We need an FPV quadcopter that lifts real weight, for crews who carry pilot lines, sensors and spares across valleys and up to masts. They fly it by hand from a nose camera, which must tilt up at least 40 degrees by hand. It's a 15-inch machine on our three-blade propellers, with a 22.2 V six-cell supply. The crews' pack weighs 2 kg, measures about 200 x 80 x 70 mm and has an XT90 plug. It has to carry 4 kg in all, the pack plus 2 kg of load, held by one of their 30 mm straps. I want full thrust at twice the all-up weight even then. With only the pack aboard, hover should take about 780 W.

Without pack or load, keep it under 3.7 kg. It must fit a van bay 1.1 m square with the propellers on, and shelves 120 mm high. Crews land on rough ground, so one corner should survive six times the flying weight with the pack aboard. When an arm does break, they must be able to change it with hand tools and no soldering. It flies in dry weather, from -10 to 40 °C, often in full sun. The flight controller and video transmitter have the usual 30.5 mm square of M3 holes, and the camera is the 19 mm type with M2 threads in its sides.

We'll build 10,000 a year, and I'd like parts and assembly at about 600 dollars without the pack. As you know, we have the usual drone maker's mix, in house or at regular suppliers: composites, moulding, machining, castings, sheet metal, printing, electronics assembly and catalogue parts.

The designer's answer:

**Lift, and where the load sits**

I budget 3,050 g for the empty aircraft. With the 2 kg pack that is 5.05 kg, or 49.5 N, and with the full 4 kg it is 69 N. Twice that needs about 35 N from each rotor. A direct-drive outrunner of 330 rpm/V gives 0.029 N m per ampere, so 35 A gives 1.0 N m. At 6,400 rpm its back-voltage is 6,400 / 330 = 19.4 V, which leaves 2.8 V of the 22.2 V for losses. The drawn pieces outweigh my budget, though, so full thrust is 36 N, at 36 A and 6,500 rpm. That still leaves 2.5 V, of which the 50 milliohm winding takes 1.8 V, and the motor is rated for 40 A peak. Fully loaded, each rotor hovers at about 18 N. Torque follows thrust, so that takes 0.52 N m, inside the motor's 0.7 N m rating.

The rotors stand on a 580 mm square. The 381 mm discs then span 961 mm and leave 199 mm between neighbours, so the pack and load can sit in the middle.

Slinging the load underneath needs legs longer than the 70 mm pack. On an aircraft 94 mm high that makes 164 mm, and the shelf allows 120. So the load goes on top, on rubber pads, and there are no legs: the belly and the four motor pods share one ground plane. The pads on the plate are 5 mm thick. Those on the 2 mm lid are 3 mm, so all lie level.

**Arms that come off without solder**

The corner landing case is six times the flying weight, 297 N, and I take 310 N in case the mass grows. Under the motor it acts 304 mm from the clamp's outer face, which makes 94 N m; at the pod's outer edge it is a tenth more.

A flat arm of 30 x 6 mm has a second moment of area of 540 mm4. A 25 x 22 mm carbon tube has 7,676 mm4 on less section, 111 mm2 against 180, so I take the tube. The landing stresses it to 94,000 / 614 = 153 MPa. In flight, at an assumed 60 GPa, 36 N lifts the motor 0.7 mm.

The tube also carries the wires. Both ends take a bonded aluminium plug of 19 mm bore. The XT60 arm connector just passes the 17 mm left inside the root's rubber grommet. A 20 mm tube of the same wall has only a 17 mm bore before any plug goes in, so the connector would not pass.

The tube is not drilled. Its root plug drops onto a peg cast in the clamp, which sets the arm's length and roll. Two die-cast A380 halves grip the tube. Both come from one die and differ only in machining, which helps the 600 dollars. A second copy of the plug goes into the tip.

**Closing the waist**

Two 3 mm plates, 32 mm apart, hold the clamps. The landing moment at a clamp's middle, 310 N x 332 mm = 103 N m, becomes 2.9 kN in each plate at 35 mm between their mid-planes.

Carbon laminate of the same thickness would be lighter, by roughly 250 g for the plates and lid. It costs several times as much per sheet, though, and aluminium 7075-T6 is at least as stiff. The cost aim decides for aluminium. I win back more than half of that mass with pockets 1.8 mm deep, opening downward so that they hold no water. The weakest section of the waist, in the bottom plate at the power board's screws, keeps 143 mm2, so 2.9 kN makes about 20 MPa there.

Two plates on posts resist twist poorly. Each side of the waist therefore gets a 2 mm aluminium cover, stamped and screwed to both root clamps on its side. The covers are structure, and the aircraft must not fly without them.

**Speed controllers in the wash**

With the controllers in the body, three phase wires would run down each arm and the heat would stay between the plates. I put each 80 A controller in a pod beneath its propeller, with its heat sink in the open. Two supply wires and a signal pair come down the tube, and the phase wires are short.

At 40,000 pods a year, moulded PA6-GF30 is right. Each pod is a base, a top and a cover, with drafted main walls of 2.5 mm. The base carries the motor on a hollow pedestal, with metal sleeves under the M4 screws so that the nylon doesn't creep under their preload. An M4 cross bolt goes through the base and the tip plug. At 0.5 N m it pulls 0.5 / (0.2 x 0.004) = 625 N, so the base has bosses that run in to the plug, and the bolt closes no gap.

**Wires, nose and tail**

The XT90 in the tail feeds a distribution board in the waist by two heavy leads. The board has an XT60 and a signal socket for each arm. An XT60 carries 30 A continuously and 60 A at peak, against the motor's 40 A peak. Fused regulators on the board supply 5 V and 9 V.

The flight controller stands behind the rear clamps over the receiver, and the video transmitter lies further aft over slots in the belly. Metal plates would screen the aerials, so the receiver's two lie on holders tied to the rear arms and the video aerial stands behind the tail. Pointing aft, it would have its nulls ahead and astern, and a pilot flying straight out could lose the picture. So it stands upright, on a 40 mm side arm that keeps it 42 mm from the battery plug, clear of the hand that pulls the pack's. Its top 26 mm rise above the plates.

The camera turns between two moulded cheeks. Shoulder screws bottom on the camera, so two 15 N wave springs alone set the friction. Level, the lens hood rests on a chin guard. Tilted up, the case stops on the bottom plate at 44.6 degrees.

**Going together**

Each arm is built on the bench. The plugs are bonded in, the controller's leads and plugs are drawn through the tube while the pod is open below, then the base and cross bolt go on. The phase wires are soldered from above before the cover closes the pod.

In the body, the lower clamps, standoffs and boards go onto the bottom plate. The arms drop onto their pegs and plug in on the open board. The upper clamps follow, then the camera and tail mounts, top plate, lid, side covers, pads and, last, the propellers.

To change an arm, the crew takes off one side cover, the lid, the top plate and one upper clamp, 28 screws in all, and cuts the camera lead's tie. A rear arm's aerial holder moves across too. It is slow, but it needs no iron.

**Check against the brief**

- 4 kg carried: the pads are laid out for 120 N, which is 4 kg at 3 g. To be tested, and with it whether one strap holds both pack and load.
- Thrust twice the all-up weight: not shown. The drawn pieces add up to nearer 3.3 kg than my budget, so 35 N per rotor would make 140 N, only 1.96 times the weight. Twice 7.3 kg takes 35.8 N per rotor. At 36 N the four give 144 N, which is 2.01 times, and the motor's 40 A peak is a tenth above the 36 A that this takes. The winding leaves 0.7 V at that current for the controller, the leads and the pack's sag at 144 A. That drop has to be worked out, and the 36 N per rotor is itself to be tested. If it falls short, the motor needs a winding of more rpm/V.
- Hover at 780 W: to be tested, as my estimate is only 13 W under. Torque and efficiency have to be measured at 13 N. If 780 W were right for my budget, 3.3 kg would take 780 x (5.3 / 5.05)^1.5 = 839 W. Each rotor then lifts 13 N with 0.37 N m at 3,900 rpm, which is 152 W at the shaft. So I buy the motor and its controller to reach 80% efficiency together at that point, for 4 x 152 / 0.8 = 760 W and 7 W more for the electronics, 767 W in all. That allows each pair 38 W of losses. The 50 milliohm winding takes 8 W of it at 13 A, and 30 W are left for the iron and the controller.
- Under 3.7 kg: met by estimate, at 3.05 kg budgeted and about 3.3 kg added up.
- Bay of 1.1 m: met, 961 mm over the turning discs.
- Shelf of 120 mm: met, 94 mm to the shaft tips.
- Camera tilt of 40 degrees: met, 44.6.
- 22.2 V pack, XT90, 30 mm strap, 30.5 mm boards and 19 mm camera: met. The strap slots are 34 mm long.
- Corner landing at 310 N: to be tested. I estimate that the pod base gives first, at about 400 N on damp nylon. Drop-test a built arm.
- Arm change without solder: met. A new speed controller still needs its three phase wires soldered.
- Dry weather, -10 to 40 °C, sun: to be tested. The nylon is stabilised against sunlight. The motors are open for cooling and have no seals.
- 600 dollars: not costed, and to be priced before tooling is ordered. Aluminium plates, one clamp die, one plug for both tube ends and moulded pods serve it.

Four weak spots remain. The arm's first bending mode, about 50 Hz by estimate, is crossed on spool-up, and can return in a quick descent, as a rotor still gives 7.7 N at 3,000 rpm. The motor may rock about the tube at 100 to 125 Hz, close to the top speed of 108 Hz, so an arm should be tap-tested for both modes before the moulds are hardened. If either falls within the flying speeds, the tube's plies must change: fewer at 0 degrees to bring bending below those speeds, more at 45 to lift twist above them. The pack or the load can still come between the video aerial and the pilot, who could lose the picture and hit someone, so its range must be tested all round with both aboard. Upright, the aerial has its nulls above and below, so a pilot at the foot of a mast could lose the picture with the aircraft overhead. Crews must fly from well back, and the range must be tested from below too. Whether they have that room at a mast is still to be asked. If the picture drops out, a second video aerial must be added.

design.py (build123d, millimetres) builds the pieces and their assembly, and ends with product, the parts list, where each made piece names the folder of its shop programs. Its other words: bodies: what moves as one, the first standing still; joins: how the copies of a body hold; joints: a tree, each at 0 in the pose drawn; holds_by: the pair that keeps a setting, or hand, or load; stops: copies that meet at the end of a range; cables: drawn only; order: each copy with the way it comes from, and how far; show: about six seconds of the product at work; in_place: wound, tied or threaded where it sits; carries: the load of its use; yearly: how many are made in a year; spec: the ratings, loads, sizes and flows of such a product; drives: what moves each axis; tools: tool points with their payload; balances: it walks, flies, swims or balances. Part 1 of 3:

FILE: design.py
"""15 inch FPV quadcopter with tube arms: the aircraft alone, without battery or payload. The nose points to -y."""
from math import acos, asin, atan, atan2, cos, degrees, hypot, pi, radians, sin, sqrt, tan

from build123d import *


# Layout. Places on an arm are measured from its motor's axis: x outward, y toward the nose or tail.
MOTOR_XY = 290
ARM_ANGLE = 42.5
CORNERS = {"front left": (-1, -1), "front right": (1, -1), "rear right": (1, 1), "rear left": (-1, 1)}
BLADE_ANGLES = (92, 92, 36, 28)
PLATE, LID, BAY = 3, 2, 32
AXIS_Z, DECK_Z, TOP_Z = PLATE + BAY / 2, PLATE + BAY, 2 * PLATE + BAY
CLEAR = {2: 2.4, 2.5: 2.9, 3: 3.4, 4: 4.5, 5: 5.5}
M3_SINK = 6.8  # ISO 10642
LEAD_IN, BOND, POCKET_PLAY = 0.5, 0.1, 0.3
DRAFT, RIB_DRAFT, SHUT_OFF, FLARE = 1, 0.5, 3, 10  # of moulded walls, of ribs and bores, where steel shuts on steel, at a tube seat's edges

# Root clamps and tubes. Both halves of a clamp come from one die.
ROOT_X, ROOT_L, ROOT_W, ROOT_R, ROOT_GAP = -332, 56, 46, 5, 0.5
ROOT_PITCH = (ROOT_L - 2 * ROOT_R, ROOT_W - 2 * ROOT_R)
ROOT_FACE = ROOT_X + ROOT_L / 2
ROOT_DRAFT, ROOT_CORE_DRAFT, ROOT_WALL, ROOT_BOSS, ROOT_FILLET = 1.5, 2.5, 2, 5.6, 1.5  # cored from the plates' side
ROOT_FLAT = (-7, 11.5, 4)  # milled for the side covers: its end, its depth below the split, the cutter's radius
PEG_X, PEG_D, PEG_H, PEG_PLAY = 12, 4, 2.5, 0.2  # a cast peg and its socket line up the halves
PINCH_BORE, PINCH_Z = 6, 6  # the middle pair of screws, sunk under key holes in the top plate: the well, and its floor from the axis
SIDE_SCREW_X, SIDE_SCREW_Z, SIDE_TAP, SIDE_DRILL = -14, 6.5, 7, 9
PIN_X, PIN_HEAD, PIN_HEAD_H, PIN_EYE, PIN_EDGE = 18.5, 8, PLATE + 1.5, (2.5, 2), 0.4
PIN_HOLE, PIN_PRESS, PIN_L, PIN_PLAY = 5, 0.08, 3, 0.3  # the knurled pin locates the top plate, and ends above the tube
KEY_X, KEY_HOLE = -24, 4.2  # a cast peg in each seat stops and clocks the arm by its root plug
TUBE_D, TUBE_L = 25, 260  # stock carbon tube, not drilled: a plug is bonded into each end
TUBE_WALL = 1.5
SPIGOT_D = TUBE_D - 2 * (TUBE_WALL + BOND)
PLUG_D, PLUG_FLANGE, PLUG_SPIGOT, PLUG_BORE, PLUG_EDGE = 24.8, 8, 12, 19, 0.4
TUBE_GROMMET = (1, 1.5, 14)  # wall, flange, length
PLUG_X = ROOT_X - ROOT_L / 2
TUBE_START = PLUG_X + PLUG_FLANGE
TUBE_END = TUBE_START + TUBE_L

# Body plates
WAIST, WAIST_R = 42, 18
NOSE_Y, NOSE_W, NOSE_R, NOTCH_Y, NOTCH_W = -149, 46, 12, -124, 22
TAIL_Y, TAIL_W, TAIL_END_W, TAIL_ROOT_Y, TAIL_TAPER_Y, VEE_Y = 204.5, 65, 47, 106, (172, 189), 190
STRAP_NOTCH_Y, STRAP_NOTCH_DEPTH = (130, 153), 2
NOSE_POST, MID_POST, TAIL_POST = (17, -143), (20, 120), (18, 199)
NOSE_SLOT = (3.5, -110, 17, 2.5)  # x, y, length, width
TIE_HOLES, TAIL_HOLE, SMALL_HOLE = ((32.5, -92.5), (18, -98)), (21, 160), 3
LID_Y, LID_HOLES, STRAP_SLOT = 67.5, 41, (29.5, 34, 3)
VENT = (20, 4, 8)  # cooling slots under the video transmitter: length, width, pitch
FLOOR, POCKET_R, SPINE = 1.2, 5, 2  # pockets lighten both plates from below, clear of the rims and screw seats: floor, corner radius, half the middle rib
WAIST_POCKET = ((25, 44), (11, 59))  # the corners of a quarter
BELLY_POCKETS = (((7, -65), (18, -76), (18, -137)), ((9.5, 65), (9.5, 138)), ((18, 173), (18, 193)))  # the corners of each one's half
DECK_POCKETS = (((3, -65), (24, -84), (24, -93)), ((3, 65), (18, 79), (18, 114)))
DECK_TAIL_POCKET = ((SPINE, 126), (26, 126), (26, 170), (18, 185), (SPINE, 185))
BELLY_CLAMP_POCKET, DECK_CLAMP_POCKET = (-18, 18, 36), (-24, 11, 26)  # from, to and width, about a clamp's middle
STANDOFF_D, STANDOFF_EDGE, STANDOFF_TAP, STANDOFF_DRILL = 6, 0.3, 8, 11
SIDE_WALL, SIDE_END_X, SIDE_H, SIDE_PLAY, SIDE_CORNER = 2, -340, BAY - 1, 0.3, 2  # the side covers are the waist's shear webs, and bear on the clamps alone
SIDE_BEND = 90 - ARM_ANGLE
PAD_D, PAD_THICK, PAD_THIN, OBLONG_PAD, PAD_CORNER, OBLONG_PAD_Y = 23, 5, 3, (48, 24), 1, 142
THICK_PADS = [(0, -82), (0, 82), *[(x, y) for x in (-48, 48) for y in (-66.5, 66.5)], (-14, 179), (14, 179)]
THIN_PADS = [(0, 0), *[(x, y) for x in (-22, 22) for y in (-45, 45)]]

# Pods: two moulded shells that grip the tube and are pinned to its tip plug. The base carries the motor.
POD_END, POD_W, POD_WALL, POD_RIB, POD_TOP_Z = -114, 35, 2.5, 1.6, 42
CUP_R, NECK_R, FACET_X = 36, 32, 34.5
KEEL_H, KEEL = 8, (8, 5.5, 0.3)  # the underside rounds in over this height: by so much at the collar, along the bar and round the cup
COLLAR_W, COLLAR_X, COLLAR_Z = 41, (-96, -91), (29, 34)  # it runs out between these places and heights
SEAM = ((-23, AXIS_Z), (-20.5, 26.5))  # where the seam rises to the cup's rim
RIM = ((-5, 22.5, 80), (CUP_R + 1, 21))
CHEEK = ((-35, POD_TOP_Z), (-25, 30, 20))
SIDE_VENTS = ((-84, -54, 26.5), (-88, -55, 33.5))  # from, to, height
NECK_VENTS = ((-39.5, -24, 10.5), (-39.5, -25, AXIS_Z), (-39.5, -27, 27))
VENT_H, VENT_DRAFT = 2.8, 2
CROSS_X, EAR_R, EAR_Y, CROSS_GRIP = TUBE_END + PLUG_FLANGE / 2, 5.5, 21.5, 38
CROSS_HEAD, CROSS_NUT = 7.4, 7.2  # pockets for the M4 bolt's head and nut
EAR_WEB_Y = 11.8  # each ear runs in to the tip plug, on a web to the floor, and the bolt clamps it there
COLLAR_SCREW, NECK_SCREW = (-108.5, 16), (-43, 11)  # from below
COLLAR_GAP = 0.4  # the seam stays open at the collar, so that its screws squeeze the tube
HEAD_BORE, HEAD_Z, WELL_D, SHANK_HOLE, BOSS_D, NECK_BOSS_D, PILOT, PILOT_Z = 6.2, 13, 9.6, 3.2, 7, 6.2, 2.4, 30.5
BASE_RIBS, TOP_RIB_X, TIE_RIB_Z = (-94, -84.5), -98, 12  # saddles for tube and plug; the rib between the neck's screws
MOTOR_Z, SEAT_T, PEDESTAL_R, PEDESTAL_SPIGOT = 26, 3, (24.5, 23.5), (12, 15.7, 1.5)  # the spigot centres the motor: bore, outside, height
DRAIN_D, DRAIN_CIRCLE = 3, 57
LIMITER_D, LIMITER_FLANGE = 6, (8.5, 1)  # metal sleeves take the motor screws' preload
COVER_W, COVER_T, COVER_END, COVER_WINDOW, COVER_NOTCH, COVER_BEVEL = 39.4, 2.5, -34, (-77, -43.5, 32), (-92, 15), 1.5
COVER_TABS, TAB_END = ((-105, 38.5, 16), (-48.5, 30.5, 12)), 3.2  # x and z of the screw, length of the tab; its end below the screw
TAB_SEAT_Y, TAB_SEAT_D, TAB_HOLE, TAB_PILOT, TAB_BOSS, TAB_BOSS_Y = 19.4, 4.8, 2.5, 1.8, 4.4, 12.5
ESC_X, ESC_W, ESC_Z, ESC_T = (-90, -39.5), 28.4, 34, 2
ESC_PAD, ESC_PAD_FITTED, ESC_PAD_X = (7, 3), 2, (-79, NECK_SCREW[0])  # foam, squeezed by a third: 6 N each
LEDGE_Z, WIRE_WAY, FINGER = ESC_Z - ESC_PAD_FITTED, 21, (2.4, 3.4)
SINK_X, SINK_SIZE, SINK_FINS, SINK_TOE = -62.5, (20, 27, 7), 7, 3
CAP_X, CAP_D, CAP_L, CAP_Z = -118, 12.5, 25, 42
CAP_END, CAP_CRIMP = (10, 0.3), (3, 0.8)  # the can's bare end: diameter, depth; the crimp: distance from the bung, radius
HOOP_X, HOOP_T = (-112, -99), 1.5
CAP_BED_Z = CAP_Z - CAP_D / 2 - ESC_PAD_FITTED
PHASE_X, PHASE_PITCH, PHASE_TERMINAL = -47, 7, (6, 5, 3.5)
FEED_X, FEED_Y, SIGNAL_X, TERMINAL_H = -63, 4, -69, 1.5  # solder terminals under the board

# Motors (heights from the mounting face) and propellers
MOTOR_CIRCLE = 30  # four M4 on a 30 mm circle
BASE_R, BASE_H, STEM_R, STEM_H = 24.5, 6.5, 10, 27
BELL_R, BELL_WALL, BELL_Z, SEAT_R, SEAT_Z, SPOKES = 28.5, 1.5, (7, 33), 10, 42, 5
SPOKE_W, FORK_R, FORK_TIP_R, BELL_ANGLES = 3, 16.5, 24, (18, 63, 33, 67)  # each spoke forks, and meets its neighbours in a vee at the rim
STATOR_R, STATOR_Z, STATOR_H, SLOTS, TOOTH_W, POLES, AIR_GAP = 25, 11.5, 15, 12, 4, 14, 0.4
MAGNET_Z, MAGNET_H, MAGNET_GAP = STATOR_Z - 0.5, STATOR_H + 1, 3.7
FLUX_WALL, FLUX_LIP, BELL_SPIGOT = 2, 1, 3.5  # the bell's rim is a steel ring: its wall behind the magnets and at its ends, and the top's spigot in it
FLUX_TOP = 2 * MAGNET_Z + MAGNET_H - BELL_Z[0]
BEARING, BEARING_Z = (8, 16, 5), (4, 22)  # 688
SHAFT_Z, PROP_BORE = (3.1, 68), 6  # M6 propeller shaft
HUB_D, HUB_H, PROP_R, PROP_PITCH, ROOT_TWIST = 26, 14, 190.5, 178, 36
BLADE_ROOT, BLADE_TIP_R = 8.5, 7
BLADE_CHORDS = (21, 25, 29.5, 32.5, 33, 31.5, 29.5, 27, 24.5, 22, 19.5, 17, 14, 11.5)  # at even steps from root to tip
BLADE_THICKNESSES = (8, 6, 4.9, 4.3, 3.9, 3.5, 3.1, 2.8, 2.5, 2.2, 1.9, 1.6, 1.4, 1.2)

# Camera, nose and tail
CAMERA_AT, CAMERA_W, CAMERA_FRONT, CAMERA_BACK = (0, -123, 21), 19, 5, 16  # 19 mm micro camera, M2 at the sides
BARREL_D, HOOD_D, HOOD_Y = 14, 18, (19, 27)
CAMERA_TAP, CAMERA_WASHER = 5.5, (3.2, 6, 1)  # wave spring as fitted
CAMERA_SHOULDER = (3, 4, 4)  # shoulder screw: the shoulder's diameter and length, the thread's length
TILT = degrees(asin((CAMERA_AT[2] - PLATE) / hypot(CAMERA_BACK, CAMERA_W / 2)) - atan(CAMERA_W / 2 / CAMERA_BACK))
MOUNT_CORD, MOUNT_GAP = 2, 1.5  # O-rings on the standoffs, squeezed 25%, keep both mounts from rattling
SLEEVE_H, SLEEVE_BORE, NOSE_SLEEVE, TAIL_SLEEVE = BAY - MOUNT_GAP, STANDOFF_D + 0.4, 12, 11
NOSE_CHEEK, NOSE_CHEEK_Y, CHIN_Y, CHIN_W, CHIN_LIP = 3, -114, -163, 40, 2
MOUNT_WALL, CHEEK_SEAT_D = 2.2, 8  # both mounts are cored from below
TAIL_BLOCK = (28, 191, 215, 29)  # width, from, to, height
XT90, XT90_AT, XT90_PINS, XT90_LEADS = (10.5, 24, 21), (-5.5, 207, 24.3), 11, 7.5  # XT90 plug, and the slot for its leads
SMA_AT, SMA_D, SMA_FLATS, SMA_WALL, STUB = (7, 9.5), 6.35, 8, 3, (10, 60)  # SMA jack and aerial
STUB_ARM = (7, 40, 10)  # it holds the aerial upright, clear of the hand at the battery's plug: diameter, length, distance behind the aerial's mouth
SMA_THREAD, SMA_NUT, SMA_MATED = 11, 2, 5  # 1/4-36 bulkhead thread

# Aerial holders on the rear arms
HOLDER_X, HOLDER_L, HOLDER_TIP_L, HOLDER_Y, HOLDER_T, HOLDER_Z = -223, 67, 28, (6, -30), 3, 16
SADDLE_L, SADDLE_Y, SADDLE_Z, SADDLE_WALL = 36, -15, 0, 2.4
SADDLE_LIP_Z = 11.5  # blunts the saddle's edge
PATCH, HOLDER_WINDOW = (21, 34, 0.8), ((20, -1), (25, -1), (20, -10))
TIE_PITCH, TIE_W, TIE_T = 29, 3.6, 1
THIN_TIE_W = 2.5
TIE_LOOP = 2.4  # room for the camera's lead in its tie under the top plate

# Electronics between the plates
STACK = 30.5  # 30.5 mm square, M3
SPACER_D, SPACER_H, STACK_POST_H, GROMMET_H, BOARD_T = 6, 3, 10, 6, 1.6
PDB_T, PDB_OUTLINE, PDB_SCREW = 2, ((38.5, 26.5), (9.5, 58)), (34, 20)
PDB_Z = PLATE + SPACER_H
PDB_TOP = PDB_Z + PDB_T
PDB_ARM, PDB_SIGNAL, PDB_BATTERY, PDB_PLUG = (14, 4), (27.5, 30), (7, 45.5), (0, 54)  # the arms' sockets stand a finger's width apart, with nothing over them
XT60, XT60_PINS, XT60_NOSE = (15.6, 8.2, 16), 7.2, 8  # XT60 plug
XT60_SOCKET, XT60_LEGS, XT60_HOLE = 9.5, 7.65, 2.7  # XT60PW board socket: its body and its legs, back from the face that the plug meets
GH_SOCKET, GH_PLUG, GH_CATCH = (5.75, 4.25, 4.2), (3.75, 2.9, 5.7), (1.8, 0.4, 2)  # JST GH, two poles; its catch: width, depth, height on the socket
FC_W, FC_Y, FC_Z, USB_Y = 37, 98, PLATE + STACK_POST_H, 7  # behind the rear clamps, over the receiver, where the body's sides are open
VTX_Y, VTX_H, RX_Y, RX_SIZE = 152, 8, FC_Y, (24, 16, 5)

UP = (Align.CENTER, Align.CENTER, Align.MIN)
DOWN = (Align.CENTER, Align.CENTER, Align.MAX)
SIDES, FLIP = (-1, 1), (180, 0, 0)


def on_arm(x, y, corner=(1, 1)):
    c, s = cos(radians(ARM_ANGLE)), sin(radians(ARM_ANGLE))
    return corner[0] * (MOTOR_XY + x * c - y * s), corner[1] * (MOTOR_XY + x * s + y * c)


def on_arms(*places):
    return [on_arm(x, y, corner) for corner in CORNERS.values() for x, y in places]


def both(*places):
    return [(side * x, y) for x, y in places for side in SIDES]


def square(pitch, y=0):
    return [(i * pitch / 2, y + j * pitch / 2) for i in SIDES for j in SIDES]


OUTER_SCREWS = on_arms(*[(ROOT_X + ROOT_PITCH[0] / 2, side * ROOT_PITCH[1] / 2) for side in SIDES])
INNER_SCREWS = on_arms(*[(ROOT_X - ROOT_PITCH[0] / 2, side * ROOT_PITCH[1] / 2) for side in SIDES])
PINCH_SCREWS = on_arms(*[(ROOT_X, side * ROOT_PITCH[1] / 2) for side in SIDES])
PINS = on_arms((ROOT_X + PIN_X, 0))
POSTS = both(NOSE_POST, MID_POST, TAIL_POST)
WAIST_Y = on_arm((WAIST - on_arm(0, -ROOT_W / 2)[0]) / cos(radians(ARM_ANGLE)), -ROOT_W / 2)[1]
SIDE_KNEE = (WAIST + SIDE_PLAY, WAIST_Y + SIDE_PLAY * tan(radians(ARM_ANGLE)))
PDB_SCREWS = [(sx * PDB_SCREW[0], sy * PDB_SCREW[1]) for sx, sy in CORNERS.values()]
POD_SCREWS = [(x, side * y) for x, y in (COLLAR_SCREW, NECK_SCREW) for side in SIDES]
MOTOR_HOLES = square(MOTOR_CIRCLE * sqrt(0.5))


def outline(corners):
    """A polygon of (x, y) or (x, y, corner radius)."""
    with BuildSketch() as sketch:
        with BuildLine():
            Polyline(*[c[:2] for c in corners], close=True)
        make_face()
        for x, y, r in (c for c in corners if len(c) > 2):
            fillet(sketch.vertices().sort_by_distance((x, y, 0))[0], r)
    return sketch.sketch


def mirrored(half):
    return [*half, *[(-c[0], *c[1:]) for c in reversed(half) if c[0]]]


def octagon(corners, r):
    return outline(mirrored([(x, -y, r) for x, y in reversed(corners)] + [(x, y, r) for x, y in corners]))


def turned(profile):
    with BuildPart() as piece:
        revolve(Plane.XZ * outline(profile), Axis.Z)
    return piece.part


def ring(bore, d, h):
    return turned([(bore / 2, 0), (d / 2, 0), (d / 2, h), (bore / 2, h)])


def oblong(x0, x1, y0, y1, r):
    return outline([(x0, y0, r), (x1, y0, r), (x1, y1, r), (x0, y1, r)])


def lean(height, angle=DRAFT):
    return height * tan(radians(angle))


def drafted(sketch, start, end, angle=DRAFT):
    """A prism from one height to another, which narrows by its draft on the way."""
    foot = Plane((0, 0, start), z_dir=(0, 0, end - start))
    prism = Solid.extrude(sketch.face().moved(Location((0, 0, start))), (0, 0, end - start))
    return prism.draft(prism.faces().sort_by(Axis.Z)[1:-1], foot, angle)


def peg(d, start, way, length, angle=DRAFT):
    return Solid.make_cone(d / 2, d / 2 - lean(length, angle), length, Plane(start, z_dir=way))


def across(profile, reach=100):
    """An outline in x and z, drawn out to both sides."""
    return Solid.extrude((Plane.XZ.offset(-reach) * outline(profile)).face(), (0, -2 * reach, 0))


def trough(r, start, way, length, up=1, flare=FLARE):
    """A half-round seat with flared edges, open upward or downward."""
    x, z = r * cos(radians(flare)), -r * sin(radians(flare))
    with BuildSketch() as section:
        with BuildLine():
            ThreePointArc((-x, up * z), (0, -up * r), (x, up * z))
            Polyline((x, up * z), (x + lean(r - z, flare), up * r), (-x - lean(r - z, flare), up * r), (-x, up * z))
        make_face()
    return Solid.extrude((Plane(start, Vector(0, 0, 1).cross(Vector(way)), way) * section.sketch).face(), Vector(way) * length)


def slab(x0, x1, y0, y1, z0, z1):
    return Solid.make_box(abs(x1 - x0), abs(y1 - y0), abs(z1 - z0), Plane((min(x0, x1), min(y0, y1), min(z0, z1))))


def rod(d, start, way, length):
    return Solid.make_cylinder(d / 2, length, Plane(start, z_dir=way))


# ---------------------------------------------------------------- body

def body_outline(nose, tail):
    shoulder = on_arm(ROOT_FACE, ROOT_PITCH[1] / 2 + ROOT_R * tan(radians(90 - ARM_ANGLE) / 2), (1, -1))
    a, b = STRAP_NOTCH_Y
    wide, narrow, ramp = TAIL_W / 2, TAIL_W / 2 - STRAP_NOTCH_DEPTH, 2 * STRAP_NOTCH_DEPTH
    return outline(mirrored([
        *nose, (NOSE_W / 2, NOSE_Y, 5.5), (NOSE_W / 2, shoulder[1], NOSE_R), (*shoulder, ROOT_R),
        (*on_arm(ROOT_FACE, -ROOT_W / 2, (1, -1)), ROOT_R), (WAIST, -WAIST_Y, WAIST_R), (WAIST, WAIST_Y, WAIST_R),
        (*on_arm(ROOT_FACE, -ROOT_W / 2), ROOT_R), (shoulder[0], -shoulder[1], ROOT_R), (wide, TAIL_ROOT_Y, 8),
        (wide, a, 4), (narrow, a + ramp, 4), (narrow, b - ramp, 4), (wide, b, 4), (wide, TAIL_TAPER_Y[0], 8),
        (TAIL_END_W / 2, TAIL_TAPER_Y[1], 10), (TAIL_END_W / 2, TAIL_Y, 5), *tail]))


def plate_pockets(at_clamps, middle, *paired):
    """A plate's pockets: one at each clamp, some across the middle line, and pairs beside the middle rib."""
    x0, x1, w = at_clamps
    clamp = [(ROOT_X + x, y) for x, y in ((x0, -w / 2), (x1, -w / 2), (x1, w / 2), (x0, w / 2))]
    quarter = [*WAIST_POCKET, (SPINE, WAIST_POCKET[-1][1])]
    waist = quarter + [(x, -y) for x, y in reversed(quarter)]
    pockets = [[on_arm(x, y, corner) for x, y in clamp] for corner in CORNERS.values()]
    pockets += [mirrored(half) for half in middle]
    pockets += [[(side * x, y) for x, y in corners] for corners in (waist, *paired) for side in SIDES]
    return [outline([(x, y, POCKET_R) for x, y in corners]).face() for corners in pockets]


def make_bottom_plate():
    with BuildPart() as plate:
        extrude(body_outline([], []), PLATE, dir=(0, 0, 1))
        extrude(plate_pockets(BELLY_CLAMP_POCKET, BELLY_POCKETS), PLATE - FLOOR, dir=(0, 0, 1), mode=Mode.SUBTRACT)
        with BuildSketch():
            with Locations((0, VTX_Y)), GridLocations(VENT[2], 1, 3, 1):
                SlotOverall(*VENT[:2], rotation=90)
        extrude(amount=PLATE, mode=Mode.SUBTRACT)
        with Locations(*[Location(at, FLIP) for at in OUTER_SCREWS + INNER_SCREWS + POSTS + PDB_SCREWS + square(STACK, FC_Y) + square(STACK, VTX_Y)]):
            CounterSinkHole(CLEAR[3] / 2, M3_SINK / 2, PLATE, 90)
    return plate.part


def make_top_plate():
    fork = [(NOTCH_W / 2, NOTCH_Y, 3), (NOTCH_W / 2, NOSE_Y, 5.5)]
    vee = [(TAIL_Y - VEE_Y, TAIL_Y, 4), (0, VEE_Y, 3)]
    with BuildPart() as plate:
        extrude(body_outline(fork, vee), PLATE, dir=(0, 0, 1))
        extrude(plate_pockets(DECK_CLAMP_POCKET, DECK_POCKETS, DECK_TAIL_POCKET), PLATE - FLOOR, dir=(0, 0, 1), mode=Mode.SUBTRACT)
        with BuildSketch():
            with Locations(*both(NOSE_SLOT[:2])):
                SlotOverall(*NOSE_SLOT[2:], rotation=90)
            with Locations(*both((STRAP_SLOT[0], 0))):
                SlotOverall(*STRAP_SLOT[1:], rotation=90)
        extrude(amount=PLATE, mode=Mode.SUBTRACT)
        for d, places in ((CLEAR[3], OUTER_SCREWS + INNER_SCREWS + PINCH_SCREWS + POSTS), (PIN_HEAD + PIN_PLAY, PINS), (SMALL_HOLE, both(*TIE_HOLES, TAIL_HOLE) + square(LID_HOLES))):
            with Locations(*places):
                Hole(d / 2)
    return plate.part


def make_lid():
    edge = ROOT_X - ROOT_PITCH[0] / 2 + ROOT_R
    tip = on_arm(edge, -ROOT_W / 2)
    end = on_arm(edge, (LID_Y - on_arm(edge, 0)[1]) / cos(radians(ARM_ANGLE)))
    quarter = [(WAIST, WAIST_Y, 8), (*tip, 2), (*end, 4)]
    with BuildPart() as lid:
        extrude(outline(mirrored([(x, -y, r) for x, y, r in reversed(quarter)] + quarter)), LID, dir=(0, 0, 1))
        with BuildSketch():
            with Locations(*both((STRAP_SLOT[0], 0))):
                SlotOverall(*STRAP_SLOT[1:], rotation=90)
        extrude(amount=LID, mode=Mode.SUBTRACT)
        with Locations(*INNER_SCREWS):
            Hole(CLEAR[3] / 2)
        with Locations(*square(LID_HOLES)):
            Hole(SMALL_HOLE / 2)
    return lid.part


def clamp_casting():
    """Half a root clamp as cast, below the tube's axis: a saddle and a flange within a wall."""
    split, back, (a, b) = -ROOT_GAP / 2, -BAY / 2, (v / 2 for v in ROOT_PITCH)
    proud = lean(ROOT_FLAT[1], ROOT_DRAFT)
    with BuildSketch() as plan:
        RectangleRounded(ROOT_L + 2 * proud, ROOT_W + 2 * proud, ROOT_R + proud)
    with BuildSketch() as room:
        Rectangle(ROOT_L - 2 * ROOT_WALL, ROOT_W - 2 * ROOT_WALL)
        with GridLocations(2 * a + ROOT_BOSS, 2 * b + ROOT_BOSS, 2, 2):
            RectangleRounded(2 * ROOT_BOSS, 2 * ROOT_BOSS, ROOT_BOSS / 2, mode=Mode.SUBTRACT)
        with GridLocations(1, 2 * b + ROOT_R, 1, 2):
            SlotCenterToCenter(ROOT_R, PINCH_BORE + 2 * ROOT_WALL, rotation=90, mode=Mode.SUBTRACT)
        fillet([v for v in room.vertices() if min(abs(abs(v.X) - ROOT_L / 2 + ROOT_WALL), abs(abs(v.Y) - ROOT_W / 2 + ROOT_WALL)) < 0.01], ROOT_FILLET)
    with BuildPart() as core:
        add(drafted(room.sketch, back, split - ROOT_WALL, ROOT_CORE_DRAFT))
        fillet(core.faces().sort_by(Axis.Z)[-1].edges(), ROOT_FILLET / 2)
        add(trough(TUBE_D / 2 + ROOT_WALL, (-ROOT_L, 0, 0), (1, 0, 0), 2 * ROOT_L), mode=Mode.SUBTRACT)
        # ribs for the side screws, and a boss for the arm pin
        rib = oblong(SIDE_SCREW_X - ROOT_BOSS / 2, SIDE_SCREW_X + ROOT_BOSS / 2, -ROOT_W, ROOT_W, 1)
        add(drafted(rib, split - ROOT_WALL, -SIDE_SCREW_Z - ROOT_BOSS / 2, ROOT_CORE_DRAFT), mode=Mode.SUBTRACT)
        add(peg(PIN_HOLE + 3 * ROOT_WALL, (PIN_X, 0, back / 2), (0, 0, -1), -back / 2, ROOT_CORE_DRAFT), mode=Mode.SUBTRACT)
    with BuildPart() as half:
        add(drafted(plan.sketch, split, back, ROOT_DRAFT))
        add([core.part, trough(TUBE_D / 2, (-ROOT_L, 0, 0), (1, 0, 0), 2 * ROOT_L)], mode=Mode.SUBTRACT)
        well = -back - PINCH_Z
        add([peg(PINCH_BORE + 2 * lean(well, ROOT_CORE_DRAFT), (0, side * b, back), (0, 0, 1), well, ROOT_CORE_DRAFT) for side in SIDES], mode=Mode.SUBTRACT)
        add([peg(PEG_D, (PEG_X, b, split), (0, 0, 1), PEG_H, SHUT_OFF), peg(PEG_D, (KEY_X, 0, -TUBE_D / 2 - LEAD_IN), (0, 0, 1), PEG_H + LEAD_IN, SHUT_OFF)])
        add(peg(PEG_D + PEG_PLAY, (PEG_X, -b, split), (0, 0, -1), ROOT_WALL, SHUT_OFF), mode=Mode.SUBTRACT)
    return half.part


def clamp_half(screw_hole):
    end, depth, r = ROOT_FLAT
    with BuildPart() as half:
        add(clamp_casting())
        for side in SIDES:
            extrude(oblong(-ROOT_L, end + r, side * ROOT_W / 2, side * ROOT_W, r), BAY / 2, dir=(0, 0, -1), mode=Mode.SUBTRACT)
            add(rod(2.5, (SIDE_SCREW_X, side * ROOT_W / 2, -SIDE_SCREW_Z), (0, -side, 0), SIDE_DRILL), mode=Mode.SUBTRACT)
        with GridLocations(ROOT_PITCH[0] / 2, ROOT_PITCH[1], 3, 2):
            Hole(screw_hole / 2)
    return half.part


def make_lower_clamp():
    return clamp_half(3)


def make_upper_clamp():
    with BuildPart() as clamp:
        add(clamp_half(CLEAR[3]))
        with Locations((PIN_X, 0)):
            Hole(PIN_HOLE / 2)
    return clamp.part


def make_arm_tube():
    with BuildPart() as tube:
        with BuildSketch(Plane.YZ):
            Circle(TUBE_D / 2)
            Circle(TUBE_D / 2 - TUBE_WALL, mode=Mode.SUBTRACT)
        extrude(amount=TUBE_L)
    return tube.part


def make_root_plug():
    """One plug for both ends of a tube: its cross hole takes the clamp's pegs at the root, and the pod's bolt at the tip."""
    length = PLUG_FLANGE + PLUG_SPIGOT
    with BuildPart() as plug:
        Cylinder(PLUG_D / 2, PLUG_FLANGE, align=UP)
        Cylinder(SPIGOT_D / 2, length, align=UP)
        Hole(PLUG_BORE / 2)
        ends = plug.edges().filter_by(GeomType.CIRCLE).group_by(Axis.Z)
        chamfer(ends[0] + ends[-1], PLUG_EDGE)
        with Locations(Location((0, 0, PLUG_FLANGE / 2), (0, 90, 0))):
            Hole(KEY_HOLE / 2)
    return plug.part


def make_arm_pin():
    with BuildPart() as pin:
        Cylinder(PIN_HEAD / 2, PIN_HEAD_H, align=UP)
        Cylinder((PIN_HOLE + PIN_PRESS) / 2, PIN_L, align=DOWN)
        chamfer([pin.edges().filter_by(GeomType.CIRCLE).sort_by(Axis.Z)[k] for k in (0, -1)], PIN_EDGE)
        with Locations((0, 0, PIN_HEAD_H)):
            Hole(PIN_EYE[0] / 2, PIN_EYE[1])
    return pin.part


def make_standoff():
    with BuildPart() as post:
        Cylinder(STANDOFF_D / 2, BAY, align=UP)
        chamfer(post.edges().filter_by(GeomType.CIRCLE), STANDOFF_EDGE)
        add([rod(3, (0, 0, z), (0, 0, way), STANDOFF_DRILL) for z, way in ((0, 1), (BAY, -1))], mode=Mode.SUBTRACT)
    return post.part


def side_screw_places(corner):
    """The two screws that hold a side cover to one root clamp."""
    at, out = Vector(*on_arm(ROOT_X + SIDE_SCREW_X, -ROOT_W / 2 - SIDE_WALL, corner)), Vector(*on_arm(0, 0, corner)) - Vector(*on_arm(0, 1, corner))
    return [Plane(at + (0, 0, AXIS_Z + side * SIDE_SCREW_Z), z_dir=out).location for side in SIDES]


def make_side_cover():
    x, y = SIDE_KNEE
    inner = [(x, y, WAIST_R), on_arm(SIDE_END_X, -ROOT_W / 2)]
    outer = [on_arm(SIDE_END_X, -ROOT_W / 2 - SIDE_WALL), (x + SIDE_WALL, y - SIDE_WALL * tan(radians(SIDE_BEND / 2)), WAIST_R - SIDE_WALL)]
    half = inner + outer
    with BuildPart() as cover:
        extrude(Plane.XY.offset(AXIS_Z) * outline(half + [(c[0], -c[1], *c[2:]) for c in reversed(half)]), SIDE_H / 2, both=True)
        fillet([e for e in cover.edges() if abs(e.length - SIDE_WALL) < 0.01], SIDE_CORNER)
        with Locations(*side_screw_places((1, -1)), *side_screw_places((1, 1))):
            Hole(CLEAR[2.5] / 2, 2 * SIDE_WALL)
    return cover.part


def round_pad(d, thickness):
    with BuildPart() as pad:
        Cylinder(d / 2, thickness, align=UP)
    return pad.part


def make_thick_pad():
    return round_pad(PAD_D, PAD_THICK)


def make_thin_pad():
    return round_pad(PAD_D, PAD_THIN)


def make_controller_pad():
    return round_pad(*ESC_PAD)


def make_oblong_pad():
    with BuildPart() as pad:
        with BuildSketch():
            RectangleRounded(*OBLONG_PAD, PAD_CORNER)
        extrude(amount=PAD_THICK)
    return pad.part


def chin(wall):
    """The chin guard, a flared scoop with a round ridge on which the lens rests; with a wall, the room under it."""
    rest, back, ridge = CAMERA_AT[2] - PLATE - HOOD_D / 2, NOSE_POST[1] + 3, NOSE_Y + 4 - CHIN_Y
    lip, side = CHIN_LIP - 0.9 * wall, 2 * wall
    foot = outline(mirrored([(NOSE_POST[0] - 2 - side, back - wall), (CHIN_W / 2 - side, CHIN_Y + wall, 2.5)]))
    crest = outline(mirrored([(NOSE_POST[0] - 5 - side, back - wall - lean(rest, SHUT_OFF)), (HOOD_D / 2 - side, NOSE_Y - 1 + wall / 2, 1)]))
    with BuildPart() as guard:
        loft([Plane.XY.offset(-CHIN_LIP) * foot, Plane.XY.offset(lip) * foot, Plane.XY.offset(rest - wall) * crest], ruled=True)
        with Locations((0, NOSE_Y + 2)):
            add(turned([(0, -CHIN_LIP), (ridge - wall, -CHIN_LIP), (ridge - wall, lip), (5 - wall / 2, rest - wall), (0, rest - wall)]))
        add(drafted(oblong(-CHIN_W, CHIN_W, back - wall - lean(rest, SHUT_OFF), 0, 1), rest, -CHIN_LIP, SHUT_OFF), mode=Mode.SUBTRACT)
        if wall:
            add([peg(NOSE_SLEEVE + 1, (x, y, rest), (0, 0, -1), rest + CHIN_LIP) for x, y in both(NOSE_POST)], mode=Mode.SUBTRACT)
    return guard.part


def sleeve_bores(post):
    """They widen downward, which leads them over the standoffs."""
    return [peg(SLEEVE_BORE + 2 * lean(SLEEVE_H, RIB_DRAFT), (x, y, 0), (0, 0, 1), SLEEVE_H, RIB_DRAFT) for x, y in both(post)]


def cheek_seat(side):
    """The wave spring's flat seat on a cheek, and the hole for the camera's screw."""
    y, z, seat = CAMERA_AT[1], CAMERA_AT[2] - PLATE, side * (CAMERA_W / 2 + NOSE_CHEEK)
    return [rod(CHEEK_SEAT_D, (seat, y, z), (side, 0, 0), NOSE_W), rod(CAMERA_SHOULDER[0] + POCKET_PLAY, (seat, y, z), (-side, 0, 0), NOSE_CHEEK + 1)]


def make_camera_mount():
    inside, outside = CAMERA_W / 2, CAMERA_W / 2 + NOSE_CHEEK + POCKET_PLAY
    with BuildSketch() as cheek:
        with Locations(NOSE_POST):
            Circle(NOSE_SLEEVE / 2 + lean(SLEEVE_H / 2, RIB_DRAFT))
        add(oblong(inside, outside, NOSE_POST[1] - 2, NOSE_CHEEK_Y, 1))
        fillet(cheek.vertices().sort_by_distance((outside, NOSE_POST[1] + NOSE_SLEEVE / 2))[0], 1.5)
    with BuildPart() as mount:
        add(drafted(cheek.sketch, 0, SLEEVE_H, RIB_DRAFT))
        mirror(about=Plane.YZ)
        add(chin(0))
        add([chin(MOUNT_WALL), slab(-CHIN_W, CHIN_W, 2 * CHIN_Y, 0, -BAY, 0)], mode=Mode.SUBTRACT)
        add(sleeve_bores(NOSE_POST), mode=Mode.SUBTRACT)
        for side in SIDES:
            add(cheek_seat(side), mode=Mode.SUBTRACT)
    return mount.part


def tail_front():
    """What lies before the tail mount's sloping front."""
    w, y0, _, h = TAIL_BLOCK
    wedge = outline([(y0 - h, 0), (y0, 0), (y0 + lean(BAY, SHUT_OFF), BAY), (y0 - h, BAY)])
    return Solid.extrude((Plane.YZ.offset(-w) * wedge).face(), (2 * w, 0, 0))


def jack_seat():
    """The nut's flat seat on the tail mount's rear wall, and the hole for the aerial's jack."""
    at = (SMA_AT[0], TAIL_BLOCK[2] - POCKET_PLAY, SMA_AT[1] - PLATE)
    return [rod(STUB[0], at, (0, 1, 0), BAY), rod(SMA_D + POCKET_PLAY, at, (0, -1, 0), SMA_WALL + 1)]


def channel(x, half, closed, mouth, start, end):
    """A drafted slot along y, with a rounded floor and one closed end."""
    with BuildPart() as slot:
        add(drafted(outline([(x - half, closed), (x + half, closed), (x + half, mouth), (x - half, mouth)]), start, end, RIB_DRAFT))
        fillet(slot.faces().sort_by_distance((x, (closed + mouth) / 2, end))[0].edges().filter_by(Axis.Y), MOUNT_WALL / 2)
        wall = slot.faces().sort_by_distance((x, closed, (start + end) / 2))[0]
        fillet([e for e in wall.edges() if abs(e.center().Z - start) > 1], 0.5)
    return slot.part


def tail_chambers(more=0):
    """The tail mount is cored under the plug, and beside it, where the walls hold the jack's flats."""
    (_, y0, y1, h), (x, _, z) = TAIL_BLOCK, XT90_AT
    pocket, way = (XT90[0] + POCKET_PLAY) / 2 + more, (SMA_FLATS + POCKET_PLAY) / 2 + lean(SMA_AT[1], RIB_DRAFT) + more
    rear = y1 - POCKET_PLAY - SMA_WALL + lean(SMA_AT[1] - PLATE + way, RIB_DRAFT)
    with BuildPart() as under:
        add(drafted(oblong(x - pocket, x + pocket, y0 + MOUNT_WALL + 0.5 - more, y1 - MOUNT_WALL + more, 1.5), 0, z - XT90[2] / 2 - PLATE - MOUNT_WALL + more, RIB_DRAFT))
        fillet(under.faces().sort_by(Axis.Z)[-1].edges(), MOUNT_WALL / 2)
    return [under.part, channel(SMA_AT[0], way, rear + more, y0 - h, 0, h - MOUNT_WALL + more)]


def make_tail_mount():
    w, y0, y1, h = TAIL_BLOCK
    x, y, z = XT90_AT
    floor, pocket = z - XT90[2] / 2 - PLATE, (XT90[0] + POCKET_PLAY) / 2
    front, flare = y - XT90[1] / 2, lean(h - floor, RIB_DRAFT)
    with BuildSketch() as plan:
        add(oblong(-w / 2, w / 2, y0, y1, 1))
        with Locations(*both(TAIL_POST)):
            Circle(TAIL_SLEEVE / 2 + lean(SLEEVE_H / 2, RIB_DRAFT))
        fillet([v for v in plan.vertices() if abs(abs(v.X) - w / 2) < 0.01 and abs(v.Y - TAIL_POST[1]) < TAIL_SLEEVE / 2], 1.5)
    with BuildPart() as mount:
        add(drafted(plan.sketch, 0, SLEEVE_H, RIB_DRAFT))
        add([drafted(oblong(TAIL_SLEEVE / 2 - TAIL_POST[0], TAIL_POST[0] - TAIL_SLEEVE / 2, y0 - h, y1 + h, 1), SLEEVE_H, h), tail_front()], mode=Mode.SUBTRACT)
        add(sleeve_bores(TAIL_POST), mode=Mode.SUBTRACT)
        # the plug is bonded into its pocket, against the front wall; its leads pass through a slot
        add(channel(x, pocket + flare, front - flare, y1 + h, h, floor), mode=Mode.SUBTRACT)
        add(drafted(oblong(x - XT90_LEADS / 2 - flare, x + XT90_LEADS / 2 + flare, y0 - h, y, 1), h, floor, RIB_DRAFT), mode=Mode.SUBTRACT)
        add(tail_chambers() + jack_seat(), mode=Mode.SUBTRACT)
    return mount.part


def make_aerial_holder():
    back, front = HOLDER_Y
    under, inside = HOLDER_Z - HOLDER_T, SADDLE_Y + SADDLE_WALL
    with BuildSketch() as saddle:
        add(oblong(-SADDLE_L / 2, SADDLE_L / 2, SADDLE_Y, inside, 1))
        with Locations((0, (SADDLE_Y + 1 + back) / 2)), GridLocations(TIE_PITCH, 1, 2, 1):
            RectangleRounded(SADDLE_WALL, back - SADDLE_Y - 1, 0.8)
        fillet([v for v in saddle.vertices() if abs(v.Y - inside) < 0.01 and abs(abs(v.X) - TIE_PITCH / 2) < SADDLE_WALL * 0.6], 1)
    with BuildPart() as holder:
        add(drafted(saddle.sketch, under, SADDLE_Z))
        add(trough(TUBE_D / 2, (-HOLDER_L / 2, 0, 0), (1, 0, 0), HOLDER_L, -1), mode=Mode.SUBTRACT)
        add(slab(-SADDLE_L, SADDLE_L, 0, back, SADDLE_Z, SADDLE_LIP_Z), mode=Mode.SUBTRACT)
        extrude(Plane.XY.offset(HOLDER_Z) * outline(mirrored([(HOLDER_TIP_L / 2, front, 3), (HOLDER_L / 2, back, 1)])), HOLDER_T, dir=(0, 0, -1))
        with BuildSketch(Plane.XY.offset(HOLDER_Z)):
            with Locations(*both((TIE_PITCH / 2, SADDLE_Y - 0.8))):
                Rectangle(TIE_W + 0.6, 1.6)
            for side in SIDES:
                add(outline([(side * x, y, 0.6) for x, y in HOLDER_WINDOW]))
        extrude(amount=-HOLDER_T, mode=Mode.SUBTRACT)
    return holder.part


def make_distribution_board():
    with BuildPart() as board:
        extrude(octagon(PDB_OUTLINE, 3), PDB_T, dir=(0, 0, 1))
        with Locations(*PDB_SCREWS):
            Hole(3.2 / 2)
        with Locations(*[(sx * PDB_ARM[0], sy * PDB_ARM[1]) for sx, sy in CORNERS.values()]), GridLocations(XT60_PINS, 1, 2, 1):
            Hole(XT60_HOLE / 2)
    return board.part


# ---------------------------------------------------------------- pods

def pod_plan(inset, keel=0.0, collar=True):
    """The pod seen from above: a collar, and a bar that flows into the motor's cup. keel: how far the underside has rounded in, 0 to 1."""
    wide, half, r = (size - inset - keel * most for size, most in zip((COLLAR_W / 2, POD_W / 2, CUP_R), KEEL))
    start, tip = POD_END + inset, FACET_X - inset - keel * KEEL[2]
    side = [(start, wide, 1.5), (COLLAR_X[0], wide, 3), (COLLAR_X[1], half, 3), (0, half)] if collar else [(start, half, 1.5), (0, half)]
    with BuildSketch() as plan:
        add(outline(side + [(c[0], -c[1], *c[2:]) for c in reversed(side)]))
        Circle(r)
        with Locations((tip, 0)):
            Rectangle(CUP_R, 2 * CUP_R, align=(Align.MIN, Align.CENTER), mode=Mode.SUBTRACT)
        fillet([v for v in plan.vertices() if abs(hypot(v.X, v.Y) - r) < 0.01 and v.X < 0], NECK_R + inset)
        fillet([v for v in plan.vertices() if abs(v.X - tip) < 0.01], 6 - inset)
    return plan.sketch


def pod_hull(wall):
    """The base's outside; with a wall, the room within it."""
    keel, top, r = 1 - wall / 7, SEAM[1][1] + 1, POD_WALL / 2
    share = lambda z: (max(KEEL_H - z, 0) / (KEEL_H - wall)) ** 2
    at = lambda z, more=0: Plane.XY.offset(z) * pod_plan(wall + more + lean(AXIS_Z - z), share(z) * keel)
    with BuildPart() as hull:
        loft([at(wall, r), at(wall + 0.3 * r, 0.3 * r), at(wall + r)])  # the floor's rounded edge
        loft([at(wall + r), at((wall + r + KEEL_H) / 2), at(KEEL_H)])
        loft([at(KEEL_H), at(top)], ruled=True)
    return hull.part


def pedestal(wall):
    """The hollow boss on which the motor stands; with a wall, the room within it."""
    (foot, crown), top = PEDESTAL_R, MOTOR_Z - wall * SEAT_T / POD_WALL
    if wall:
        return turned([(0, -1), (foot - wall + 1, -1), (foot - wall + 1, 0), (foot - wall, 1), (crown - wall, top, 1.5), (0, top)])
    return turned([(0, 1), (foot + 2, 1), (foot + 2, POD_WALL), (foot, POD_WALL, 1.3), (crown, top), (0, top)])

def vents(slots, side, reach=CUP_R):
    """Slots through one side wall, wider outward."""
    start = POD_W / 2 - POD_WALL - 0.5
    more = 2 * lean(reach - POD_W / 2, VENT_DRAFT)
    blades = []
    for x0, x1, z in slots:
        with BuildSketch() as slot:
            SlotOverall(x1 - x0 + more, VENT_H + more)
        blades.append(Plane(((x0 + x1) / 2, side * reach, z), (1, 0, 0), (0, -side, 0)) * drafted(slot.sketch, 0, reach - start, VENT_DRAFT))
    return blades


def cross_pocket(side):
    """In one ear: the cross bolt's hole, and the pocket for its head or, on the other side, its nut."""
    depth, through = EAR_Y - CROSS_GRIP / 2, CROSS_GRIP / 2 - EAR_WEB_Y
    with BuildSketch() as pocket:
        if side > 0:
            Circle(CROSS_HEAD / 2 + lean(depth))
        else:
            RegularPolygon(CROSS_NUT / 2 + lean(depth), 6, major_radius=False)
    return [Plane((CROSS_X, side * EAR_Y, AXIS_Z), (1, 0, 0), (0, -side, 0)) * drafted(pocket.sketch, 0, depth),
            peg(KEY_HOLE + 2 * lean(through, RIB_DRAFT), (CROSS_X, side * CROSS_GRIP / 2, AXIS_Z), (0, -side, 0), through, RIB_DRAFT)]


def tab_pilots(side):
    return [rod(TAB_PILOT, (x, side * (TAB_BOSS_Y - 1), z), (0, side, 0), CUP_R) for x, z, _ in COVER_TABS]


def tab_holes(side):
    """In each tab of the cover: the screw's flat seat and its hole."""
    return [rod(d, (x, side * y, z), (0, side, 0), CUP_R) for x, z, _ in COVER_TABS for d, y in ((TAB_SEAT_D, TAB_SEAT_Y), (TAB_HOLE, POD_W / 2 - 1))]


def pod_seat(up):
    return trough(TUBE_D / 2, (2 * POD_END, 0, AXIS_Z), (1, 0, 0), CROSS_X + EAR_R - 2 * POD_END, up)


def ear_bosses():
    """The ears' inner ends, and their seat on the tube's end and on the plug's flange, which stands steep to take the bolt's pull."""
    start = COLLAR_X[0]
    with BuildPart() as bosses:
        for side in SIDES:
            add(drafted(oblong(BASE_RIBS[0], CROSS_X + EAR_R + lean(AXIS_Z, RIB_DRAFT) + BOND, side * EAR_WEB_Y, side * CUP_R, 0.5), 0, AXIS_Z, RIB_DRAFT))
        add(pod_hull(POD_WALL / 2), mode=Mode.INTERSECT)
        add([rod(2 * EAR_R, (CROSS_X, side * (EAR_WEB_Y + LEAD_IN), AXIS_Z), (0, side, 0), CROSS_GRIP / 2 - EAR_WEB_Y - LEAD_IN) for side in SIDES])
        add([trough(d / 2, (start, 0, AXIS_Z), (1, 0, 0), end - start, flare=SHUT_OFF)
             for d, end in ((TUBE_D, TUBE_END + POCKET_PLAY), (PLUG_D, CROSS_X + 2 * EAR_R))], mode=Mode.SUBTRACT)
    return bosses.part


def make_pod_base():
    (x, y), rib = NECK_SCREW, POD_RIB / 2 + lean(AXIS_Z, RIB_DRAFT)
    with BuildPart() as room:
        add(pod_hull(POD_WALL))
        add(pedestal(0), mode=Mode.SUBTRACT)
        # wells for the screws, saddles for the tube, and ribs that lead the motor's thrust into the bar
        add([peg(WELL_D + 2 * lean(AXIS_Z), (*at, 0), (0, 0, 1), AXIS_Z) for at in POD_SCREWS], mode=Mode.SUBTRACT)
        add([drafted(oblong(at - rib, at + rib, -CUP_R, CUP_R, 0.5), 0, AXIS_Z, RIB_DRAFT) for at in BASE_RIBS], mode=Mode.SUBTRACT)
        add([drafted(oblong(x, -PEDESTAL_R[1] / 2, side * y - rib, side * y + rib, 0.5), 0, AXIS_Z, RIB_DRAFT) for side in SIDES], mode=Mode.SUBTRACT)
        add(drafted(oblong(x - rib, x + rib, -y, y, 0.5), 0, TIE_RIB_Z, RIB_DRAFT), mode=Mode.SUBTRACT)
    with BuildPart() as base:
        add(pod_hull(0))
        add(across([(2 * POD_END, AXIS_Z), *SEAM, *RIM, (RIM[-1][0], POD_TOP_Z), (2 * POD_END, POD_TOP_Z)]), mode=Mode.SUBTRACT)
        add([peg(2 * EAR_R + 1, (CROSS_X, side * (POD_W / 2 - POD_WALL - 1), AXIS_Z), (0, side, 0), EAR_Y - POD_W / 2 + POD_WALL + 1, SHUT_OFF) for side in SIDES])
        add(room.part, mode=Mode.SUBTRACT)
        add(pedestal(0))
        with Locations((0, 0, MOTOR_Z)):
            add(ring(*PEDESTAL_SPIGOT))
        add([pedestal(POD_WALL), pod_seat(1)], mode=Mode.SUBTRACT)
        add(ear_bosses())
        for side in SIDES:
            add(vents(NECK_VENTS[:2], side) + cross_pocket(side), mode=Mode.SUBTRACT)
        add([peg(HEAD_BORE + 2 * lean(HEAD_Z, RIB_DRAFT), (*at, 0), (0, 0, 1), HEAD_Z, RIB_DRAFT) for at in POD_SCREWS], mode=Mode.SUBTRACT)
        add([peg(SHANK_HOLE + BOND, (*at, HEAD_Z), (0, 0, 1), AXIS_Z - HEAD_Z, RIB_DRAFT) for at in POD_SCREWS], mode=Mode.SUBTRACT)
        with Locations((0, 0, MOTOR_Z)):
            Hole(PEDESTAL_SPIGOT[0] / 2, SEAT_T)
            with Locations(*MOTOR_HOLES):
                Hole(LIMITER_D / 2, SEAT_T)
        with PolarLocations(DRAIN_CIRCLE / 2, 2, 90), Locations((0, 0, 0)):
            Hole(DRAIN_D / 2, POD_WALL + 1)
        with Locations(((x - PEDESTAL_R[0]) / 2, 0), (FEED_X, 0)):
            Hole(DRAIN_D / 2, POD_WALL + 1)
    return base.part


def ear_room():
    return trough(EAR_R + LEAD_IN + POCKET_PLAY, (CROSS_X, -2 * CUP_R, AXIS_Z), (0, 1, 0), 4 * CUP_R, -1)


def collar_gap():
    return slab(2 * POD_END, CROSS_X, -2 * CUP_R, 2 * CUP_R, 0, AXIS_Z + COLLAR_GAP)


def pod_top_room():
    """The room under the speed controller, between the collar's bosses."""
    inner, (x, y) = POD_W / 2 - POD_WALL, COLLAR_SCREW
    with BuildSketch() as under:
        add(oblong(POD_END + POD_WALL, ESC_X[1] + 2 * POD_WALL, -inner, inner, 1))
        with Locations((x - BOSS_D / 2, 0)), GridLocations(1, 2 * y + BOSS_D, 1, 2):
            RectangleRounded(2 * BOSS_D, 2 * BOSS_D, BOSS_D / 2, mode=Mode.SUBTRACT)
    return drafted(under.sketch, AXIS_Z, LEDGE_Z)


def make_pod_top():
    inner, wide, start = POD_W / 2 - POD_WALL, COLLAR_W / 2 - POD_WALL, POD_END + POD_WALL
    bay, stop = ESC_X[0] - POCKET_PLAY, ESC_X[1] + POCKET_PLAY
    upper = inner - lean(LEDGE_Z - AXIS_Z) + lean(POD_TOP_Z - LEDGE_Z)
    collar = lambda z, half, end: Plane.XY.offset(z) * outline([(x, side * y, 1.5) for side, way in ((1, 1), (-1, -1)) for x, y in (
        (POD_END + lean(z - AXIS_Z), half), (end, half), (end + 2 * (COLLAR_X[1] - COLLAR_X[0]), half - COLLAR_W + POD_W))[::way]])
    with BuildPart() as top:
        add(drafted(pod_plan(0, collar=False), AXIS_Z, POD_TOP_Z))
        loft([collar(AXIS_Z, COLLAR_W / 2, COLLAR_X[0]), collar(COLLAR_Z[0], COLLAR_W / 2 - lean(COLLAR_Z[0] - AXIS_Z), COLLAR_X[0] - 1),
              collar(COLLAR_Z[1], POD_W / 2 - LEAD_IN, COLLAR_X[0] - 3)], ruled=True)
        add(across([*SEAM, *CHEEK[::-1], (2 * CUP_R, POD_TOP_Z), (2 * CUP_R, AXIS_Z)]), mode=Mode.SUBTRACT)
        # cored from below: round the tube, and behind the collar
        add(pod_top_room(), mode=Mode.SUBTRACT)
        add(drafted(oblong(COLLAR_SCREW[0] + BOSS_D / 2, TOP_RIB_X - POD_RIB / 2, -wide, wide, 1.2), AXIS_Z, COLLAR_Z[0] - 1), mode=Mode.SUBTRACT)
        add(drafted(oblong(TOP_RIB_X - POD_RIB / 2 - 0.3, TOP_RIB_X + POD_RIB / 2 + 0.3, -POD_W / 2, POD_W / 2, 0.5), LEDGE_Z, AXIS_Z))
        # from above: the speed controller's bay, the capacitor's bed, the phase wires' way and the room between the cheeks
        add(drafted(oblong(bay - BOND, stop + BOND, -upper, upper, 0.8), POD_TOP_Z, LEDGE_Z), mode=Mode.SUBTRACT)
        add(drafted(oblong(start, bay - POD_RIB - BOND, -upper, upper, 1.5), POD_TOP_Z, CAP_BED_Z), mode=Mode.SUBTRACT)
        add(drafted(oblong(TOP_RIB_X, CROSS_X, -WIRE_WAY / 2, WIRE_WAY / 2, 0.5), POD_TOP_Z, CAP_BED_Z), mode=Mode.SUBTRACT)
        add(drafted(oblong(stop - 2, 0, -WIRE_WAY / 2, WIRE_WAY / 2, 0.5), POD_TOP_Z, LEDGE_Z), mode=Mode.SUBTRACT)
        with BuildSketch(mode=Mode.PRIVATE) as between:
            add(pod_plan(POD_WALL - 0.2, collar=False))
            Rectangle(-2 * (stop + POD_WALL), 4 * CUP_R, mode=Mode.INTERSECT)
            fillet(between.vertices().group_by(Axis.X)[0], 1.5)
        add(drafted(between.sketch, POD_TOP_Z, AXIS_Z, RIB_DRAFT), mode=Mode.SUBTRACT)
        add(trough(CAP_D / 2 + BOND, (POD_END, 0, CAP_Z), (1, 0, 0), 2 * POD_WALL), mode=Mode.SUBTRACT)
        # the neck's bosses on their rib, a bridge for the inner foam pads, and bosses for the cover's screws
        add([peg(NECK_BOSS_D, (NECK_SCREW[0], side * NECK_SCREW[1], LEDGE_Z), (0, 0, -1), LEDGE_Z - AXIS_Z, RIB_DRAFT) for side in SIDES])
        add(drafted(oblong(NECK_SCREW[0] - POD_WALL / 2, NECK_SCREW[0] + POD_WALL / 2, -inner - 1, inner + 1, 0.5), LEDGE_Z, AXIS_Z, RIB_DRAFT))
        add(slab(ESC_PAD_X[0] - ESC_PAD[0] / 2, ESC_PAD_X[0] + ESC_PAD[0] / 2, -inner, inner, LEDGE_Z - POD_WALL, LEDGE_Z))
        for side in SIDES:
            for (x, z, _), (foot, end) in zip(COVER_TABS, ((CAP_BED_Z, POD_TOP_Z - 1), (LEDGE_Z, COVER_TABS[1][1] - TAB_BOSS / 2))):
                add(drafted(oblong(x - TAB_BOSS / 2, x + TAB_BOSS / 2, side * TAB_BOSS_Y, side * (inner + 1), 1), foot, end))
            add(vents(SIDE_VENTS + NECK_VENTS[1:], side) + tab_pilots(side), mode=Mode.SUBTRACT)
        add([pod_seat(-1), ear_room(), collar_gap()], mode=Mode.SUBTRACT)
        add([peg(PILOT, (*at, AXIS_Z), (0, 0, 1), PILOT_Z - AXIS_Z, RIB_DRAFT) for at in POD_SCREWS], mode=Mode.SUBTRACT)
    return top.part


def hoop(r):
    """The arch over the capacitor, with sloping ends."""
    (x0, x1), slope = HOOP_X, lean(CAP_D, SHUT_OFF)
    with BuildPart() as arch:
        add(rod(2 * r, (x0, 0, CAP_Z), (1, 0, 0), x1 - x0))
        add(across([(x0, CAP_Z), (x1, CAP_Z), (x1 - slope, CAP_Z + CAP_D), (x0 + slope, CAP_Z + CAP_D)]), mode=Mode.INTERSECT)
    return arch.part


def make_pod_cover():
    (x0, x1, width), (notch, gap), top = COVER_WINDOW, COVER_NOTCH, POD_TOP_Z + COVER_T
    with BuildPart() as cover:
        add(drafted(oblong(POD_END, COVER_END, -COVER_W / 2, COVER_W / 2, 1), POD_TOP_Z, top, SHUT_OFF))
        chamfer(cover.edges().group_by(Axis.Z)[-1], 0.4)
        # tabs that lie against the pod's sides
        add([drafted(oblong(x - length / 2, x + length / 2, -COVER_W / 2, COVER_W / 2, 0.8), POD_TOP_Z, z - TAB_END) for x, z, length in COVER_TABS])
        add(drafted(pod_plan(0, collar=False), AXIS_Z, POD_TOP_Z), mode=Mode.SUBTRACT)
        add([drafted(oblong(x0, x1, -width / 2, width / 2, 0.8), top, POD_TOP_Z, SHUT_OFF),
             drafted(oblong(2 * POD_END, notch, -gap / 2, gap / 2, 0.8), top, POD_TOP_Z, SHUT_OFF)], mode=Mode.SUBTRACT)
        add(across([(x0 - COVER_BEVEL, top), (x0 + 1, top), (x0 + 1, top - COVER_BEVEL - 1)], width / 2 - 1), mode=Mode.SUBTRACT)
        add(hoop(CAP_D / 2 + HOOP_T + POCKET_PLAY))
        add(rod(CAP_D, (POD_END, 0, CAP_Z), (1, 0, 0), notch - POD_END), mode=Mode.SUBTRACT)
        for side in SIDES:
            add(tab_holes(side), mode=Mode.SUBTRACT)
            # fingers that press the speed controller onto its foam pads
            for x in (x0 - COVER_BEVEL - FINGER[0], x1 + 1):
                edge = ESC_W / 2 - BOND
                add(drafted(oblong(x, x + FINGER[0], side * (edge - FINGER[1]), side * edge, 0.8), POD_TOP_Z, ESC_Z + ESC_T))
    return cover.part


# ---------------------------------------------------------------- bought: motor and propellers

def make_motor_base():
    seat, step, low, high = BEARING[1] / 2, BEARING[1] / 2 - 1.2, BEARING_Z[0] + BEARING[2], BEARING_Z[1]
    with BuildPart() as base:
        add(turned([(seat, 0), (BASE_R - 1, 0), (BASE_R, 1), (BASE_R, BASE_H), (STEM_R + 1, BASE_H), (STEM_R + 1, STATOR_Z), (STEM_R, STATOR_Z),
                    (STEM_R, STEM_H), (seat, STEM_H), (seat, high), (step, high), (step, low), (seat, low)]))
        with BuildSketch():
            with PolarLocations(17, 4):
                SlotOverall(16, 9, rotation=90)
        extrude(amount=BASE_H, mode=Mode.SUBTRACT)
        add(slab(-BELL_R, -17, -6, 6, 1.5, BASE_H), mode=Mode.SUBTRACT)
        with Locations(*MOTOR_HOLES):
            Hole(4 / 2)
    return base.part


def make_stator_core():
    with BuildPart() as core:
        with BuildSketch(Plane.XY.offset(STATOR_Z)):
            Circle(STATOR_R)
            Circle(STATOR_R - 1.5, mode=Mode.SUBTRACT)
            with PolarLocations(STATOR_R, SLOTS, 180 / SLOTS):
                Rectangle(5, 2, mode=Mode.SUBTRACT)
            with PolarLocations(18, SLOTS):
                Rectangle(12, TOOTH_W)
            Circle(STEM_R + 3)
            Circle(STEM_R, mode=Mode.SUBTRACT)
        extrude(amount=STATOR_H)
    return core.part


def make_stator_winding():
    overhang = 3
    with BuildPart() as coil:
        extrude(Plane.XY.offset(STATOR_Z - overhang) * outline([(14, -3.2), (22.5, -5.3), (22.5, 5.3), (14, 3.2)]), STATOR_H + 2 * overhang)
        fillet([e for e in coil.edges() if abs(e.center().X - 18.25) < 0.1], 2.5)
        add(slab(0, STATOR_R, -TOOTH_W / 2, TOOTH_W / 2, STATOR_Z, STATOR_Z + STATOR_H), mode=Mode.SUBTRACT)
    with BuildPart() as winding:
        with PolarLocations(0, SLOTS):
            add(coil.part)
        with Locations((0, 0, BASE_H + 1)):
            add(ring(26, 32, 2))
        add([slab(-16, -13.5, -3, 3, 2, BASE_H + 2), slab(-BASE_R, -14, -5.5, 5.5, 2, 5.5)])  # sleeve of the three leads
    return winding.part
